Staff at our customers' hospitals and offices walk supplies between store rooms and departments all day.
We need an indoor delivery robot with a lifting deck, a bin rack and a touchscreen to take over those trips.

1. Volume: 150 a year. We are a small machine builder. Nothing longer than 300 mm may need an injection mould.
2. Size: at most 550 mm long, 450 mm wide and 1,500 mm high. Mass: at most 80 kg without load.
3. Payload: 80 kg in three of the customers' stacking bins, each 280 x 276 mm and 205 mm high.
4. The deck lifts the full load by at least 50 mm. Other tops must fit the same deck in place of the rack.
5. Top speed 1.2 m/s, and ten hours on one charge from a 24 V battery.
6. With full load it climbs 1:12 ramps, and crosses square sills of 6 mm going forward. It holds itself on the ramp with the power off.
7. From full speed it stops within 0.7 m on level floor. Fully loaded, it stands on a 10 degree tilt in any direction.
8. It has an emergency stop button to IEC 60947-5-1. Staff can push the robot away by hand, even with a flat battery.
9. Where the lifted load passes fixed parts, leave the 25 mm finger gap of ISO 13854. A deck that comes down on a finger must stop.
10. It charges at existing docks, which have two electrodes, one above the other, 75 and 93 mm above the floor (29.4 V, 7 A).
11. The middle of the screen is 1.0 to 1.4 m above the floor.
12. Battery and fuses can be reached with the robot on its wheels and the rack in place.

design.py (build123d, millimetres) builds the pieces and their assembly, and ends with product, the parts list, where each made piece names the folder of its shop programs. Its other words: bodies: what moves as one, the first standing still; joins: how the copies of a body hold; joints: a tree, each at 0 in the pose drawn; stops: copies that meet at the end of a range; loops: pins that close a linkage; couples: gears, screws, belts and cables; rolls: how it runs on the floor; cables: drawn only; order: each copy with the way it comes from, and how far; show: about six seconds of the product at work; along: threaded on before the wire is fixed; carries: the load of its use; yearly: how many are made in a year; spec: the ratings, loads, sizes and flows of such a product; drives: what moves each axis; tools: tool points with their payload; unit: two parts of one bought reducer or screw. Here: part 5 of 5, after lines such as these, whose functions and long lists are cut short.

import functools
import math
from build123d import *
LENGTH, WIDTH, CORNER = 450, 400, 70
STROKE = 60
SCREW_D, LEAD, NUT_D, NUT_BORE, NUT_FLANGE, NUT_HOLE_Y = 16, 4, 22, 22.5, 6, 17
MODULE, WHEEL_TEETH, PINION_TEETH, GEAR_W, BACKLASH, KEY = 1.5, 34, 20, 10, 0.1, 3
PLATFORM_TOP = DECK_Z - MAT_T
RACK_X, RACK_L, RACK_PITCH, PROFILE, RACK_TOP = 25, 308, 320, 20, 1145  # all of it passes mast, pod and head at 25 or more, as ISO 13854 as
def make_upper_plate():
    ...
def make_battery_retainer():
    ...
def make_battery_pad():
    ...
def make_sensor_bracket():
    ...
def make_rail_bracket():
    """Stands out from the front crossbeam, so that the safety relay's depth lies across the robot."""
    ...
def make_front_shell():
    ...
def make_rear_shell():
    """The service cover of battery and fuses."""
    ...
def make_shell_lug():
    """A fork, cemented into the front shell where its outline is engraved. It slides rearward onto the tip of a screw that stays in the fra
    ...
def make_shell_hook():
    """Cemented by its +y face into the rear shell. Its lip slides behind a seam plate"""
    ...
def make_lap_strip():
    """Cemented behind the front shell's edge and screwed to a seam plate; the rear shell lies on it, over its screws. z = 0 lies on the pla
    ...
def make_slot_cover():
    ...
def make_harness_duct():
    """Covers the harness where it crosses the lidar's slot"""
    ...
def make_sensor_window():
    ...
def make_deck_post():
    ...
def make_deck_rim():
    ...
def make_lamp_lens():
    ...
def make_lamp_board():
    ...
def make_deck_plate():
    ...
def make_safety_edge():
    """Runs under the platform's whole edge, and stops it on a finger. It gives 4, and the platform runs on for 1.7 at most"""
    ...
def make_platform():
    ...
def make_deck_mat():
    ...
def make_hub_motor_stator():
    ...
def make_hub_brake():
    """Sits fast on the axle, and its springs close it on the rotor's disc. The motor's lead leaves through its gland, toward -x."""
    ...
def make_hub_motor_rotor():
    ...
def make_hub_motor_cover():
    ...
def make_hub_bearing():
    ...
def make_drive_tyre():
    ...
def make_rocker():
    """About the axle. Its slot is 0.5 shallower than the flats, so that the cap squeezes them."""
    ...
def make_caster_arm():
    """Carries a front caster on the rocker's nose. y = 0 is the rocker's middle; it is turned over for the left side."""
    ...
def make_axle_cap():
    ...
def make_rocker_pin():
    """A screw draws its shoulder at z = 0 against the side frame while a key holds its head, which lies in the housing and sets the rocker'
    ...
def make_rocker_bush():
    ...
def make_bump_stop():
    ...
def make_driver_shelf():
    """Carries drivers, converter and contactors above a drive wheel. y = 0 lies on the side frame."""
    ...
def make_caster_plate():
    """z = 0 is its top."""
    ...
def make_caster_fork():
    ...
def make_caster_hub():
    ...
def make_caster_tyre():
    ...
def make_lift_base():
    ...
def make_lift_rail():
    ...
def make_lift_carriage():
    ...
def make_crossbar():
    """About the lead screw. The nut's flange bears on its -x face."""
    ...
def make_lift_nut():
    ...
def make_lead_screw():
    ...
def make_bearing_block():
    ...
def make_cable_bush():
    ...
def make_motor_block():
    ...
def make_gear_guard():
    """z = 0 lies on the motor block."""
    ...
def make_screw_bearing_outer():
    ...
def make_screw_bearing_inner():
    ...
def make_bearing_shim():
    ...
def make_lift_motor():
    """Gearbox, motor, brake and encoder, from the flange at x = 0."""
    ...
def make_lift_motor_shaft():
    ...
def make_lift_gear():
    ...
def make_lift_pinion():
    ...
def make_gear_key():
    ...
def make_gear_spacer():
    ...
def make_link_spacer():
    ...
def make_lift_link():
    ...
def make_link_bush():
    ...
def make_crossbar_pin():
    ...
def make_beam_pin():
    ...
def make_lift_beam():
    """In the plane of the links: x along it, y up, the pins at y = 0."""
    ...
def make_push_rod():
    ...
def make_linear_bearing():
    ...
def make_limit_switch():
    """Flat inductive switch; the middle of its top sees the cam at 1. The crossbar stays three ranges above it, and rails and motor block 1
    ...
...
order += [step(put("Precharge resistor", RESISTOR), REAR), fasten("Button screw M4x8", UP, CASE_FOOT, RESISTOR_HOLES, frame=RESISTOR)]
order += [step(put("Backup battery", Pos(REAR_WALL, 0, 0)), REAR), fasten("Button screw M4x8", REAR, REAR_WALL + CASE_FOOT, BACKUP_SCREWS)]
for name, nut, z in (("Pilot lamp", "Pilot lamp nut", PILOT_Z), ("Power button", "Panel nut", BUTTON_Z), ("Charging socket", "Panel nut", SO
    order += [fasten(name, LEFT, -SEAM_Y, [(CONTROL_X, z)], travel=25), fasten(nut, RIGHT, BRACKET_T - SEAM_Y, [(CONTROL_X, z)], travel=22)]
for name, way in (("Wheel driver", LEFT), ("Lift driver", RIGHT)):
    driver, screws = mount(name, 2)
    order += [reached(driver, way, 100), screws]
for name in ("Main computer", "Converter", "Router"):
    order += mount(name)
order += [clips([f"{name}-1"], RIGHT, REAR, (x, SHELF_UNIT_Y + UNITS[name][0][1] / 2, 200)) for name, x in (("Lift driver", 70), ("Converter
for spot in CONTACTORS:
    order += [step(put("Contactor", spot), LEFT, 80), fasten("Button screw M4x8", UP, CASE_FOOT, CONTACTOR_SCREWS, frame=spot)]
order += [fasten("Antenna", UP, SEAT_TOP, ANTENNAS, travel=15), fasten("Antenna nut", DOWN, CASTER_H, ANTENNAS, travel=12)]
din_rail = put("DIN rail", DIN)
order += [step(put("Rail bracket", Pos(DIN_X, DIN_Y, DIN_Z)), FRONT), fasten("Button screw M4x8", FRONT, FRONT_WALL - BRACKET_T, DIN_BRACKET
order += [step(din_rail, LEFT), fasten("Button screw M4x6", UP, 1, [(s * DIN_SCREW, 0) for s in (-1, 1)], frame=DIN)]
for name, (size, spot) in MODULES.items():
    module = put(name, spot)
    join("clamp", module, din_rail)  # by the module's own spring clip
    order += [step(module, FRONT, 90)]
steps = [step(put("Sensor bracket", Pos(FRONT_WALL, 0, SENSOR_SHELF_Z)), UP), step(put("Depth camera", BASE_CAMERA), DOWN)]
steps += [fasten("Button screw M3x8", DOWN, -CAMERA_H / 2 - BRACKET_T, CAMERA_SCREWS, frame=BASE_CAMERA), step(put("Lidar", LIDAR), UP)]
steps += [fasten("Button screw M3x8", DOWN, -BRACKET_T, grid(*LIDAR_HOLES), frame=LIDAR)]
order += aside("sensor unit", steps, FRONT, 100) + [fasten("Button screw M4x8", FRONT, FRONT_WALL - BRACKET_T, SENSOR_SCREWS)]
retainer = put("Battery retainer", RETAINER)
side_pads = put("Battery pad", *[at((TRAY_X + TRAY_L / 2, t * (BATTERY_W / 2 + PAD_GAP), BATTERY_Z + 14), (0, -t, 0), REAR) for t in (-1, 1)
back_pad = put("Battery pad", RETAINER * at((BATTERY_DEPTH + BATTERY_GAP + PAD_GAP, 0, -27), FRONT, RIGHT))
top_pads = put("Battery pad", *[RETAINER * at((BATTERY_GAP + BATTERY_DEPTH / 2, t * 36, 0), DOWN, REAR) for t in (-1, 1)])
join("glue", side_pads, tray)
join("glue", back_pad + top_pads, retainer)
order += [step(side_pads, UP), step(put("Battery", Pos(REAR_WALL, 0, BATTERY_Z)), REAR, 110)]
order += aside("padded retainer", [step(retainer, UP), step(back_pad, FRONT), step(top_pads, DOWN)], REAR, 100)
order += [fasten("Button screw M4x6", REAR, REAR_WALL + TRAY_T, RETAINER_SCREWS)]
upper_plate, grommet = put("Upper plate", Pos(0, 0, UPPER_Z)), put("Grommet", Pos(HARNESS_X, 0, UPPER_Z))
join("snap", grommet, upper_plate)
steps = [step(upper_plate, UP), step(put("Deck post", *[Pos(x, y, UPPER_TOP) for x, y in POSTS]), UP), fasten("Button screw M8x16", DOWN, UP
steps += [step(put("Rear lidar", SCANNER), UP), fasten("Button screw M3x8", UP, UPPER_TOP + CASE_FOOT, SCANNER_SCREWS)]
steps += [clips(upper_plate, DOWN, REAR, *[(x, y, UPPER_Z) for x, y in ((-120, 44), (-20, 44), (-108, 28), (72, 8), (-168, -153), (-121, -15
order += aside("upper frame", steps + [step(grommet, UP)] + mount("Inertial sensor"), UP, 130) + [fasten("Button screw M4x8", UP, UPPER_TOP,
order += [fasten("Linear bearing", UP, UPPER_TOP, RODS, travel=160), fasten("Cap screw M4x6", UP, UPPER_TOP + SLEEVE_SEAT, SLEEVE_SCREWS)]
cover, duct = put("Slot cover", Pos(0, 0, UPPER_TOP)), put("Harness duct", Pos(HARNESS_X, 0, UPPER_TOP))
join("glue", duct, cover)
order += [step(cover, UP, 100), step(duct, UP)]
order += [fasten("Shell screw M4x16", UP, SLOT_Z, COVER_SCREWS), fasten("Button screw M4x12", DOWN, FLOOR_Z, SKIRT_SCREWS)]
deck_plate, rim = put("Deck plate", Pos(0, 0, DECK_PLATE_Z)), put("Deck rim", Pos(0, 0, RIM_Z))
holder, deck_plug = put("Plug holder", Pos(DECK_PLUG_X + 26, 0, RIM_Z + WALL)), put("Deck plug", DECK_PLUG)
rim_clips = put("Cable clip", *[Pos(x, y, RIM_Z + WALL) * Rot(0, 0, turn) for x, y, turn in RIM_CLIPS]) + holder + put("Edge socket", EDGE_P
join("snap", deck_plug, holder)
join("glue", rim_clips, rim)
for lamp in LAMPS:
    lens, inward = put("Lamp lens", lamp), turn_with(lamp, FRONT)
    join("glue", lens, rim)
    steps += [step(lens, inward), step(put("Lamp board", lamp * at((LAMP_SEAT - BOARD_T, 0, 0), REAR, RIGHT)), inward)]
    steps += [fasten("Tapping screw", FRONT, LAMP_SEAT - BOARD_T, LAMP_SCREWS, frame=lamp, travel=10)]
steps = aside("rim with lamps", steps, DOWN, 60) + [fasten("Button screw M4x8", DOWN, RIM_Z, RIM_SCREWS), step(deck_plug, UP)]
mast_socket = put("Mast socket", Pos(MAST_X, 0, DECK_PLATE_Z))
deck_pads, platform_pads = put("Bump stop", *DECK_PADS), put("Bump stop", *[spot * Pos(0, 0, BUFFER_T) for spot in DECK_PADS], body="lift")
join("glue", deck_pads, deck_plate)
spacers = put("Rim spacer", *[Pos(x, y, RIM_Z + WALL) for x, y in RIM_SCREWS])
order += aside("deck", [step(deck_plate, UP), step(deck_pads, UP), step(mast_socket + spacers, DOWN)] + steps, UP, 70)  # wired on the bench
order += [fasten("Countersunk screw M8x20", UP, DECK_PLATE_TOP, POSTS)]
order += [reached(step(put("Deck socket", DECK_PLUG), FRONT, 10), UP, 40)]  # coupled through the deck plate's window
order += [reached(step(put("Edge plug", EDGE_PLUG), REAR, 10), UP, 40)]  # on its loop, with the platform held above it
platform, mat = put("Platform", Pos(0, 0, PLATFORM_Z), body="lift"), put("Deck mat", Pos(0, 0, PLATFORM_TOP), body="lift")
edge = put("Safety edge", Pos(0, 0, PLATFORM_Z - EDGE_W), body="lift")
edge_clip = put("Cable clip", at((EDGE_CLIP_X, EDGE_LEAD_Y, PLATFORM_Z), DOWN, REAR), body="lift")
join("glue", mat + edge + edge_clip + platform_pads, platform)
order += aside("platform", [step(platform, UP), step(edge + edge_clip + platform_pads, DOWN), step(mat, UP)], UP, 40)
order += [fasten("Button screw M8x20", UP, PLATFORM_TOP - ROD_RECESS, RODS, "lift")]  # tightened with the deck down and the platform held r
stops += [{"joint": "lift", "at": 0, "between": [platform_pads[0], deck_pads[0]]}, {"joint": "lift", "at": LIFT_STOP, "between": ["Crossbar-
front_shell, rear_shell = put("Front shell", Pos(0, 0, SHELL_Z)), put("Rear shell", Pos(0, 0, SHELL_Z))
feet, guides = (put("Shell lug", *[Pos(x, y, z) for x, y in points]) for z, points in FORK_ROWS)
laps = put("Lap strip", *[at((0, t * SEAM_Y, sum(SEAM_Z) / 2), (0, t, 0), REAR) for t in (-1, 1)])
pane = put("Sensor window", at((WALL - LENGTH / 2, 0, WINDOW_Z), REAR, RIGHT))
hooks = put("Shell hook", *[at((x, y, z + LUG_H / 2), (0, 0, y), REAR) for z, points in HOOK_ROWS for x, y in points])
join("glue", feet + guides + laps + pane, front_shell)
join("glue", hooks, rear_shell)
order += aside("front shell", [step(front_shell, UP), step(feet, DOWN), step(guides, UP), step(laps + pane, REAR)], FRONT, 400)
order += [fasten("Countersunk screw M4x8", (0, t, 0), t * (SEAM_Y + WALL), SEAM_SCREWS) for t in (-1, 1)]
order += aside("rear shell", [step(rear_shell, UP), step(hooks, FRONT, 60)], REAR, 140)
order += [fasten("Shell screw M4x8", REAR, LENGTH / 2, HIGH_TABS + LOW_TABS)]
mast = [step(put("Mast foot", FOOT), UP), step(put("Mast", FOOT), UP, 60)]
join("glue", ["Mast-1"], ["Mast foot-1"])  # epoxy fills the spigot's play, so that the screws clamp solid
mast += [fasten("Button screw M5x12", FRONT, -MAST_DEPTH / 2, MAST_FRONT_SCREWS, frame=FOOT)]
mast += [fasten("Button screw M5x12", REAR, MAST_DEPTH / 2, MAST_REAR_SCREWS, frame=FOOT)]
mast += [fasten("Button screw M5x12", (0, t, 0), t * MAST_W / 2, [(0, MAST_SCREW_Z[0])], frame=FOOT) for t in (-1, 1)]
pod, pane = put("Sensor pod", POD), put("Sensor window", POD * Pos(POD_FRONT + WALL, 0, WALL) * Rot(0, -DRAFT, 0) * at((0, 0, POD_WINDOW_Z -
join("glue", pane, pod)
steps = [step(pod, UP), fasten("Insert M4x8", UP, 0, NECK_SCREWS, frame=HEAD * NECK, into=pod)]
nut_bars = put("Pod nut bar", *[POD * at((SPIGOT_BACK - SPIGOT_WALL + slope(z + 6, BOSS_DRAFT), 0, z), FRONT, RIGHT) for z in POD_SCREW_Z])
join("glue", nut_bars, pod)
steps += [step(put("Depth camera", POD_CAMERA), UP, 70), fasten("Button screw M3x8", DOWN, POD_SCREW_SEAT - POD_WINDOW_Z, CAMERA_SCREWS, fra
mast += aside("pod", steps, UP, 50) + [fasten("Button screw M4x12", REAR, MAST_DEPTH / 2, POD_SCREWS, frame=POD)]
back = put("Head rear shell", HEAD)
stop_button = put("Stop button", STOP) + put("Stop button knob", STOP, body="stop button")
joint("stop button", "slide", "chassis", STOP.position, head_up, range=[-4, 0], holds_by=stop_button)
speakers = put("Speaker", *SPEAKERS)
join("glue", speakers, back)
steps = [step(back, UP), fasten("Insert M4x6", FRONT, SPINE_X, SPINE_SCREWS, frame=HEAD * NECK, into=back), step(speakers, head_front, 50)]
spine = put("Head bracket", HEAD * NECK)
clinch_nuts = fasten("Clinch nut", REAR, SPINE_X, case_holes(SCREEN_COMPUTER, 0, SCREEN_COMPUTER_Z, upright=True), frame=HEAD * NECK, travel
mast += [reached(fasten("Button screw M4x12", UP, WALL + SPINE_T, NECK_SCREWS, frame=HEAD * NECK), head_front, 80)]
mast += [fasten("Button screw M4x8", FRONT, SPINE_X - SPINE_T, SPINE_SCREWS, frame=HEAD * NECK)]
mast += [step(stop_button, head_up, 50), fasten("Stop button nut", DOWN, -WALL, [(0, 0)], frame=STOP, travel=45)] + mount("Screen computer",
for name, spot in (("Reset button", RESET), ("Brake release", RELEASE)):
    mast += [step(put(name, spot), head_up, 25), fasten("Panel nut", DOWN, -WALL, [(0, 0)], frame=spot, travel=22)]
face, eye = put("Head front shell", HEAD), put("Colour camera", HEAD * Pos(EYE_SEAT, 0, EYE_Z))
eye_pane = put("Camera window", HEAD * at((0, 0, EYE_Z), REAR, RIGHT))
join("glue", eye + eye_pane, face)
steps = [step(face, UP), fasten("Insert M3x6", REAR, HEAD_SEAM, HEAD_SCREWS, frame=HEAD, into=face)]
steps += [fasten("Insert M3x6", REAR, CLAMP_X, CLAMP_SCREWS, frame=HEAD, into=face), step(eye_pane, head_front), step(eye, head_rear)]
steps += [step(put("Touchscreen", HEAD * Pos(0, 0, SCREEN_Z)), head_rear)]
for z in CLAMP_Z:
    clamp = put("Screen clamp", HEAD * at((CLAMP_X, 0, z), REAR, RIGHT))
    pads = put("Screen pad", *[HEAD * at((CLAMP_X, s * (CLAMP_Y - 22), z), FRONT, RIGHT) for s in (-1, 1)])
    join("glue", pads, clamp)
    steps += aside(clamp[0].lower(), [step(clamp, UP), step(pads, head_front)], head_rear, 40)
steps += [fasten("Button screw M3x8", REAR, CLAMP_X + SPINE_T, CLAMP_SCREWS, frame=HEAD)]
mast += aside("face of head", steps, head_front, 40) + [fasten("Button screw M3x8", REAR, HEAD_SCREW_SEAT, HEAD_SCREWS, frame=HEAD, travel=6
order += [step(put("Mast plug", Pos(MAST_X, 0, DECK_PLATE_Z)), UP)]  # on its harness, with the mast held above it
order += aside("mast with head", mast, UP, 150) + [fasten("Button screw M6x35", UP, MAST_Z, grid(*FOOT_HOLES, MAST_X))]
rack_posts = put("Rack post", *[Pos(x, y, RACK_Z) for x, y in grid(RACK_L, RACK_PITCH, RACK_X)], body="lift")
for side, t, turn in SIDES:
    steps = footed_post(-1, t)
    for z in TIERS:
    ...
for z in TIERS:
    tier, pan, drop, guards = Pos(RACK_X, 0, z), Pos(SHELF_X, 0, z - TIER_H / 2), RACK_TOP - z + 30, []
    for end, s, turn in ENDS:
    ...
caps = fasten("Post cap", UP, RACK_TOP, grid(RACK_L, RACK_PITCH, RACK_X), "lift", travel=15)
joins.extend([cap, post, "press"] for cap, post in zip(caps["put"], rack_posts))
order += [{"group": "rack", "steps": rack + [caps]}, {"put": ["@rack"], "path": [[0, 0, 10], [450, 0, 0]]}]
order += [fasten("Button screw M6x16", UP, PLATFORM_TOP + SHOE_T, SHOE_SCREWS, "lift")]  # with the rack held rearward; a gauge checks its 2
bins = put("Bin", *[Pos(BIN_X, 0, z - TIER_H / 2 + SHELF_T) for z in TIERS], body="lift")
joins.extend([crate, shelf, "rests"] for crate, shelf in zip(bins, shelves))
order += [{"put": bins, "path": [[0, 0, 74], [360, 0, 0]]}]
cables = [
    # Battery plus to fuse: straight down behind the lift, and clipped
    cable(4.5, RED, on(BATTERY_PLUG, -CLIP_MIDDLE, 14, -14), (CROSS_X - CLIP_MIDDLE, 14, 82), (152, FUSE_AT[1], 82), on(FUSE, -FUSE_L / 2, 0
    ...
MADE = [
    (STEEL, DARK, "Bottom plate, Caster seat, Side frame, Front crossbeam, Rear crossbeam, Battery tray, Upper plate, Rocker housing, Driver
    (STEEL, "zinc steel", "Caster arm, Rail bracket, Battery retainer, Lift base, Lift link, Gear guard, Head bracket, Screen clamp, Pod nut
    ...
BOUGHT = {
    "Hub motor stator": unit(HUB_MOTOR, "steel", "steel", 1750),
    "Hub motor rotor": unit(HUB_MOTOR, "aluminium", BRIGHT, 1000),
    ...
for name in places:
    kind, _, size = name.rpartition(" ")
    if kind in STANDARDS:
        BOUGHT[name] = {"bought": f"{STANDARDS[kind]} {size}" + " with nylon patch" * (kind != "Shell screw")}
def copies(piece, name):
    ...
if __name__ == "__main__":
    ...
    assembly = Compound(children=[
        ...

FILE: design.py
        *copies(make_caster_plate(), "Caster plate"),  # Caster plate
        *copies(make_caster_fork(), "Caster fork"),  # Caster fork
        *copies(make_caster_hub(), "Caster hub"),  # Caster hub
        *copies(make_caster_tyre(), "Caster tyre"),  # Caster tyre
        *copies(make_button_screw(6, 10), "Button screw M6x10"),  # Button screw M6x10
        *copies(make_lift_base(), "Lift base"),  # Lift base
        *copies(make_lead_screw(), "Lead screw"),  # Lead screw
        *copies(make_lift_nut(), "Lift nut front"),  # Lift nut front
        *copies(make_lift_nut(), "Lift nut rear"),  # Lift nut rear
        *copies(make_lift_rail(), "Lift rail"),  # Lift rail
        *copies(make_lift_carriage(), "Lift carriage"),  # Lift carriage
        *copies(make_cap_screw(3, 8), "Cap screw M3x8"),  # Cap screw M3x8
        *copies(make_limit_switch(), "Limit switch"),  # Limit switch
        *copies(make_dowel(), "Dowel 4x12"),  # Dowel 4x12
        *copies(make_crossbar(), "Crossbar"),  # Crossbar
        *copies(make_crossbar_pin(), "Crossbar pin"),  # Crossbar pin
        *copies(make_cap_screw(4, 30), "Cap screw M4x30"),  # Cap screw M4x30
        *copies(make_screw_bearing_inner(), "Screw bearing inner"),  # Screw bearing inner
        *copies(make_screw_bearing_outer(), "Screw bearing outer"),  # Screw bearing outer
        *copies(make_motor_block(), "Motor block"),  # Motor block
        *copies(make_bearing_shim(), "Bearing shim"),  # Bearing shim
        *copies(make_cap_screw(3, 30), "Cap screw M3x30"),  # Cap screw M3x30
        *copies(make_bearing_block(), "Bearing block"),  # Bearing block
        *copies(make_countersunk_screw(5, 16), "Countersunk screw M5x16"),  # Countersunk screw M5x16
        *copies(make_lift_motor(), "Lift motor"),  # Lift motor
        *copies(make_lift_motor_shaft(), "Lift motor shaft"),  # Lift motor shaft
        *copies(make_cap_screw(4, 16), "Cap screw M4x16"),  # Cap screw M4x16
        *copies(make_e_clip(), "E clip"),  # E clip
        *copies(make_gear_spacer(), "Gear spacer"),  # Gear spacer
        *copies(make_gear_key(), "Gear key"),  # Gear key
        *copies(make_lift_gear(), "Lift gear"),  # Lift gear
        *copies(make_lift_pinion(), "Lift pinion"),  # Lift pinion
        *copies(make_cable_bush(), "Cable bush"),  # Cable bush
        *copies(make_gear_guard(), "Gear guard"),  # Gear guard
        *copies(make_button_screw(3, 8), "Button screw M3x8"),  # Button screw M3x8
        *copies(make_lift_beam(), "Lift beam"),  # Lift beam
        *copies(make_push_rod(), "Push rod"),  # Push rod
        *copies(make_cap_screw(8, 35), "Cap screw M8x35"),  # Cap screw M8x35
        *copies(make_lift_link(), "Lift link"),  # Lift link
        *copies(make_link_bush(), "Link bush"),  # Link bush
        *copies(make_link_spacer(), "Link spacer"),  # Link spacer
        *copies(make_beam_pin(), "Beam pin"),  # Beam pin
        *copies(make_button_screw(4, 8), "Button screw M4x8"),  # Button screw M4x8
        *copies(make_rocker(), "Rocker"),  # Rocker
        *copies(make_rocker_bush(), "Rocker bush"),  # Rocker bush
        *copies(make_rocker_pin(), "Rocker pin"),  # Rocker pin
        *copies(make_pivot_washer(), "Pivot washer"),  # Pivot washer
        *copies(make_caster_arm(), "Caster arm"),  # Caster arm
        *copies(make_button_screw(8, 20), "Button screw M8x20"),  # Button screw M8x20
        *copies(make_hub_motor_stator(), "Hub motor stator"),  # Hub motor stator
        *copies(make_hub_motor_rotor(), "Hub motor rotor"),  # Hub motor rotor
        *copies(make_drive_tyre(), "Drive tyre"),  # Drive tyre
        *copies(make_hub_brake(), "Hub brake"),  # Hub brake
        *copies(make_hub_motor_cover(), "Hub motor cover"),  # Hub motor cover
        *copies(make_hub_bearing(), "Hub bearing"),  # Hub bearing
        *copies(make_bump_stop(), "Bump stop"),  # Bump stop
        *copies(make_axle_cap(), "Axle cap"),  # Axle cap
        *copies(make_cap_screw(6, 20), "Cap screw M6x20"),  # Cap screw M6x20
        *copies(make_button_screw(6, 16), "Button screw M6x16"),  # Button screw M6x16
        *copies(make_driver_shelf(), "Driver shelf"),  # Driver shelf
        *copies(make_main_switch(), "Main switch"),  # Main switch
        *copies(make_main_switch_nut(), "Main switch nut"),  # Main switch nut
        *copies(make_fuse_holder(), "Fuse holder"),  # Fuse holder
        *copies(make_charge_inlet(), "Charge inlet"),  # Charge inlet
        *copies(make_contact_block(), "Contact block"),  # Contact block
        *copies(make_charging_contact(), "Charging contact"),  # Charging contact
        *copies(make_countersunk_screw(4, 25), "Countersunk screw M4x25"),  # Countersunk screw M4x25
        *copies(make_terminal_nut(), "Terminal nut"),  # Terminal nut
        *copies(make_countersunk_screw(4, 30), "Countersunk screw M4x30"),  # Countersunk screw M4x30
        *copies(make_contact_sleeve(), "Contact sleeve"),  # Contact sleeve
        *copies(make_ring_terminal(), "Ring terminal"),  # Ring terminal
        *copies(make_terminal_washer(), "Terminal washer"),  # Terminal washer
        *copies(make_signal_board(), "Signal board"),  # Signal board
        *copies(make_battery_plug(), "Battery plug"),  # Battery plug
        *copies(make_battery_plug_sleeve(), "Battery plug sleeve"),  # Battery plug sleeve
        *copies(make_button_screw(4, 10), "Button screw M4x10"),  # Button screw M4x10
        *copies(make_main_computer(), "Main computer"),  # Main computer
        *copies(make_wheel_driver(), "Wheel driver"),  # Wheel driver
        *copies(make_lift_driver(), "Lift driver"),  # Lift driver
        *copies(make_converter(), "Converter"),  # Converter
        *copies(make_router(), "Router"),  # Router
        *copies(make_antenna(), "Antenna"),  # Antenna
        *copies(make_antenna_nut(), "Antenna nut"),  # Antenna nut
        *copies(make_rail_bracket(), "Rail bracket"),  # Rail bracket
        *copies(make_din_rail(), "DIN rail"),  # DIN rail
        *copies(make_button_screw(4, 6), "Button screw M4x6"),  # Button screw M4x6
        *copies(make_terminal_block(), "Terminal block"),  # Terminal block
        *copies(make_contactor(), "Contactor"),  # Contactor
        *copies(make_precharge_resistor(), "Precharge resistor"),  # Precharge resistor
        *copies(make_backup_battery(), "Backup battery"),  # Backup battery
        *copies(make_safety_relay(), "Safety relay"),  # Safety relay
        *copies(make_sensor_bracket(), "Sensor bracket"),  # Sensor bracket
        *copies(make_depth_camera(), "Depth camera"),  # Depth camera
        *copies(make_lidar(), "Lidar"),  # Lidar
        *copies(make_battery_retainer(), "Battery retainer"),  # Battery retainer
        *copies(make_battery_pad(), "Battery pad"),  # Battery pad
        *copies(make_battery(), "Battery"),  # Battery
        *copies(make_upper_plate(), "Upper plate"),  # Upper plate
        *copies(make_grommet(), "Grommet"),  # Grommet
        *copies(make_deck_post(), "Deck post"),  # Deck post
        *copies(make_button_screw(8, 16), "Button screw M8x16"),  # Button screw M8x16
        *copies(make_inertial_sensor(), "Inertial sensor"),  # Inertial sensor
        *copies(make_rear_lidar(), "Rear lidar"),  # Rear lidar
        *copies(make_linear_bearing(), "Linear bearing"),  # Linear bearing
        *copies(make_cap_screw(4, 6), "Cap screw M4x6"),  # Cap screw M4x6
        *copies(make_slot_cover(), "Slot cover"),  # Slot cover
        *copies(make_harness_duct(), "Harness duct"),  # Harness duct
        *copies(make_front_shell(), "Front shell"),  # Front shell
        *copies(make_shell_lug(), "Shell lug"),  # Shell lug
        *copies(make_shell_hook(), "Shell hook"),  # Shell hook
        *copies(make_lap_strip(), "Lap strip"),  # Lap strip
        *copies(make_countersunk_screw(4, 8), "Countersunk screw M4x8"),  # Countersunk screw M4x8
        *copies(make_insert(4, 8), "Insert M4x8"),  # Insert M4x8
        *copies(make_sensor_window(), "Sensor window"),  # Sensor window
        *copies(make_power_button(), "Power button"),  # Power button
        *copies(make_charging_socket(), "Charging socket"),  # Charging socket
        *copies(make_panel_nut(), "Panel nut"),  # Panel nut
        *copies(make_pilot_lamp(), "Pilot lamp"),  # Pilot lamp
        *copies(make_pilot_lamp_nut(), "Pilot lamp nut"),  # Pilot lamp nut
        *copies(make_brake_release(), "Brake release"),  # Brake release
        *copies(make_reset_button(), "Reset button"),  # Reset button
        *copies(make_rear_shell(), "Rear shell"),  # Rear shell
        *copies(make_button_screw(4, 8), "Shell screw M4x8"),  # Shell screw M4x8
        *copies(make_button_screw(4, 16), "Shell screw M4x16"),  # Shell screw M4x16
        *copies(make_deck_plate(), "Deck plate"),  # Deck plate
        *copies(make_deck_rim(), "Deck rim"),  # Deck rim
        *copies(make_lamp_lens(), "Lamp lens"),  # Lamp lens
        *copies(make_lamp_board(), "Lamp board"),  # Lamp board
        *copies(make_tapping_screw(), "Tapping screw"),  # Tapping screw
        *copies(make_mast_socket(), "Mast socket"),  # Mast socket
        *copies(make_mast_plug(), "Mast plug"),  # Mast plug
        *copies(make_deck_socket(), "Deck socket"),  # Deck socket
        *copies(make_deck_plug(), "Deck plug"),  # Deck plug
        *copies(make_plug_holder(), "Plug holder"),  # Plug holder
        *copies(make_edge_socket(), "Edge socket"),  # Edge socket
        *copies(make_edge_plug(), "Edge plug"),  # Edge plug
        *copies(make_rim_spacer(), "Rim spacer"),  # Rim spacer
        *copies(make_countersunk_screw(8, 20), "Countersunk screw M8x20"),  # Countersunk screw M8x20
        *copies(make_platform(), "Platform"),  # Platform
        *copies(make_deck_mat(), "Deck mat"),  # Deck mat
        *copies(make_safety_edge(), "Safety edge"),  # Safety edge
        *copies(make_mast_foot(), "Mast foot"),  # Mast foot
        *copies(make_mast(), "Mast"),  # Mast
        *copies(make_button_screw(5, 12), "Button screw M5x12"),  # Button screw M5x12
        *copies(make_sensor_pod(), "Sensor pod"),  # Sensor pod
        *copies(make_pod_nut_bar(), "Pod nut bar"),  # Pod nut bar
        *copies(make_button_screw(4, 12), "Button screw M4x12"),  # Button screw M4x12
        *copies(make_head_rear_shell(), "Head rear shell"),  # Head rear shell
        *copies(make_stop_button(), "Stop button"),  # Stop button
        *copies(make_stop_button_knob(), "Stop button knob"),  # Stop button knob
        *copies(make_speaker(), "Speaker"),  # Speaker
        *copies(make_insert(4, 6), "Insert M4x6"),  # Insert M4x6
        *copies(make_head_bracket(), "Head bracket"),  # Head bracket
        *copies(make_clinch_nut(), "Clinch nut"),  # Clinch nut
        *copies(make_stop_button_nut(), "Stop button nut"),  # Stop button nut
        *copies(make_screen_computer(), "Screen computer"),  # Screen computer
        *copies(make_head_front_shell(), "Head front shell"),  # Head front shell
        *copies(make_colour_camera(), "Colour camera"),  # Colour camera
        *copies(make_camera_window(), "Camera window"),  # Camera window
        *copies(make_insert(3, 6), "Insert M3x6"),  # Insert M3x6
        *copies(make_touchscreen(), "Touchscreen"),  # Touchscreen
        *copies(make_screen_clamp(), "Screen clamp"),  # Screen clamp
        *copies(make_screen_pad(), "Screen pad"),  # Screen pad
        *copies(make_button_screw(6, 35), "Button screw M6x35"),  # Button screw M6x35
        *copies(make_rack_post(), "Rack post"),  # Rack post
        *copies(make_rack_foot(), "Rack foot"),  # Rack foot

        *copies(make_cap_screw(5, 30), "Cap screw M5x30"),  # Cap screw M5x30
        *copies(make_rack_rail(), "Rack rail"),  # Rack rail
        *copies(make_guard_rail(), "Guard rail"),  # Guard rail
        *copies(make_guard_stanchion(), "Guard stanchion"),  # Guard stanchion
        *copies(make_rack_end_bar(), "Rack end bar"),  # Rack end bar
        *copies(make_end_guard_rail(), "End guard rail"),  # End guard rail
        *copies(make_end_stanchion(), "End stanchion"),  # End stanchion
        *copies(make_button_screw(5, 40), "Button screw M5x40"),  # Button screw M5x40
        *copies(make_shelf(), "Shelf"),  # Shelf
        *copies(make_bin_stop(), "Bin stop"),  # Bin stop
        *copies(make_shoulder_screw(), "Shoulder screw"),  # Shoulder screw
        *copies(make_post_cap(), "Post cap"),  # Post cap
        *copies(make_bin(), "Bin"),  # Bin
    ])

product = {
    "name": "Indoor delivery robot with lifting deck and bin rack",
    "yearly": 150,
    "pieces": {
        name: {"folder": name.lower().replace(" ", "_"), "material": material, "finish": finish}
        for material, finish, names in MADE
        for name in names.split(", ")
    } | BOUGHT,
    "bodies": bodies,
    "joins": joins,
    "joints": joints,
    "stops": stops,
    "loops": loops,
    "couples": [
        {"follows": "lead screw", "drive": "rear crossbar", "ratio": -360 / LEAD, "between": ["Lead screw-1", "Lift nut rear-1"], "unit": True},
        {"follows": "lift pinion", "drive": "lead screw", "ratio": -WHEEL_TEETH / PINION_TEETH, "between": ["Lift pinion-1", "Lift gear-1"]},
    ],
    "cables": cables,
    "drives": drives,
    "rolls": {"along": list(FRONT), "wheels": rolling},
    "tools": [{"on": "Platform-1", "at": [RACK_X, 0, PLATFORM_TOP], "payload_kg": 80}],
    # 80 kg, the heaviest lowest: so it stands on a tilt of 10 degrees
    "carries": [{"on": [crate], "newtons": newtons} for crate, newtons in zip(bins, (392, 245, 148))],
    "order": order,  # pieces only: each cable is laid and plugged in before what covers it goes on
    "show": [
        {"move": {f"{end} {side} caster swivel": 180 for end in ("front", "rear") for side in ("left", "right")}, "seconds": 0.6},
        {"move": {"roll": 600}, "light": True, "seconds": 2},
        {"move": {"lift": STROKE}, "seconds": 1.5},
        {"move": {"roll": 900}, "seconds": 1.2},
        {"move": {"lift": 0}, "seconds": 1.2},
    ],
    "spec": {"grams": 72000, "size": [None, WIDTH, 1360], "volts": 24, "run_hours": 10},
}
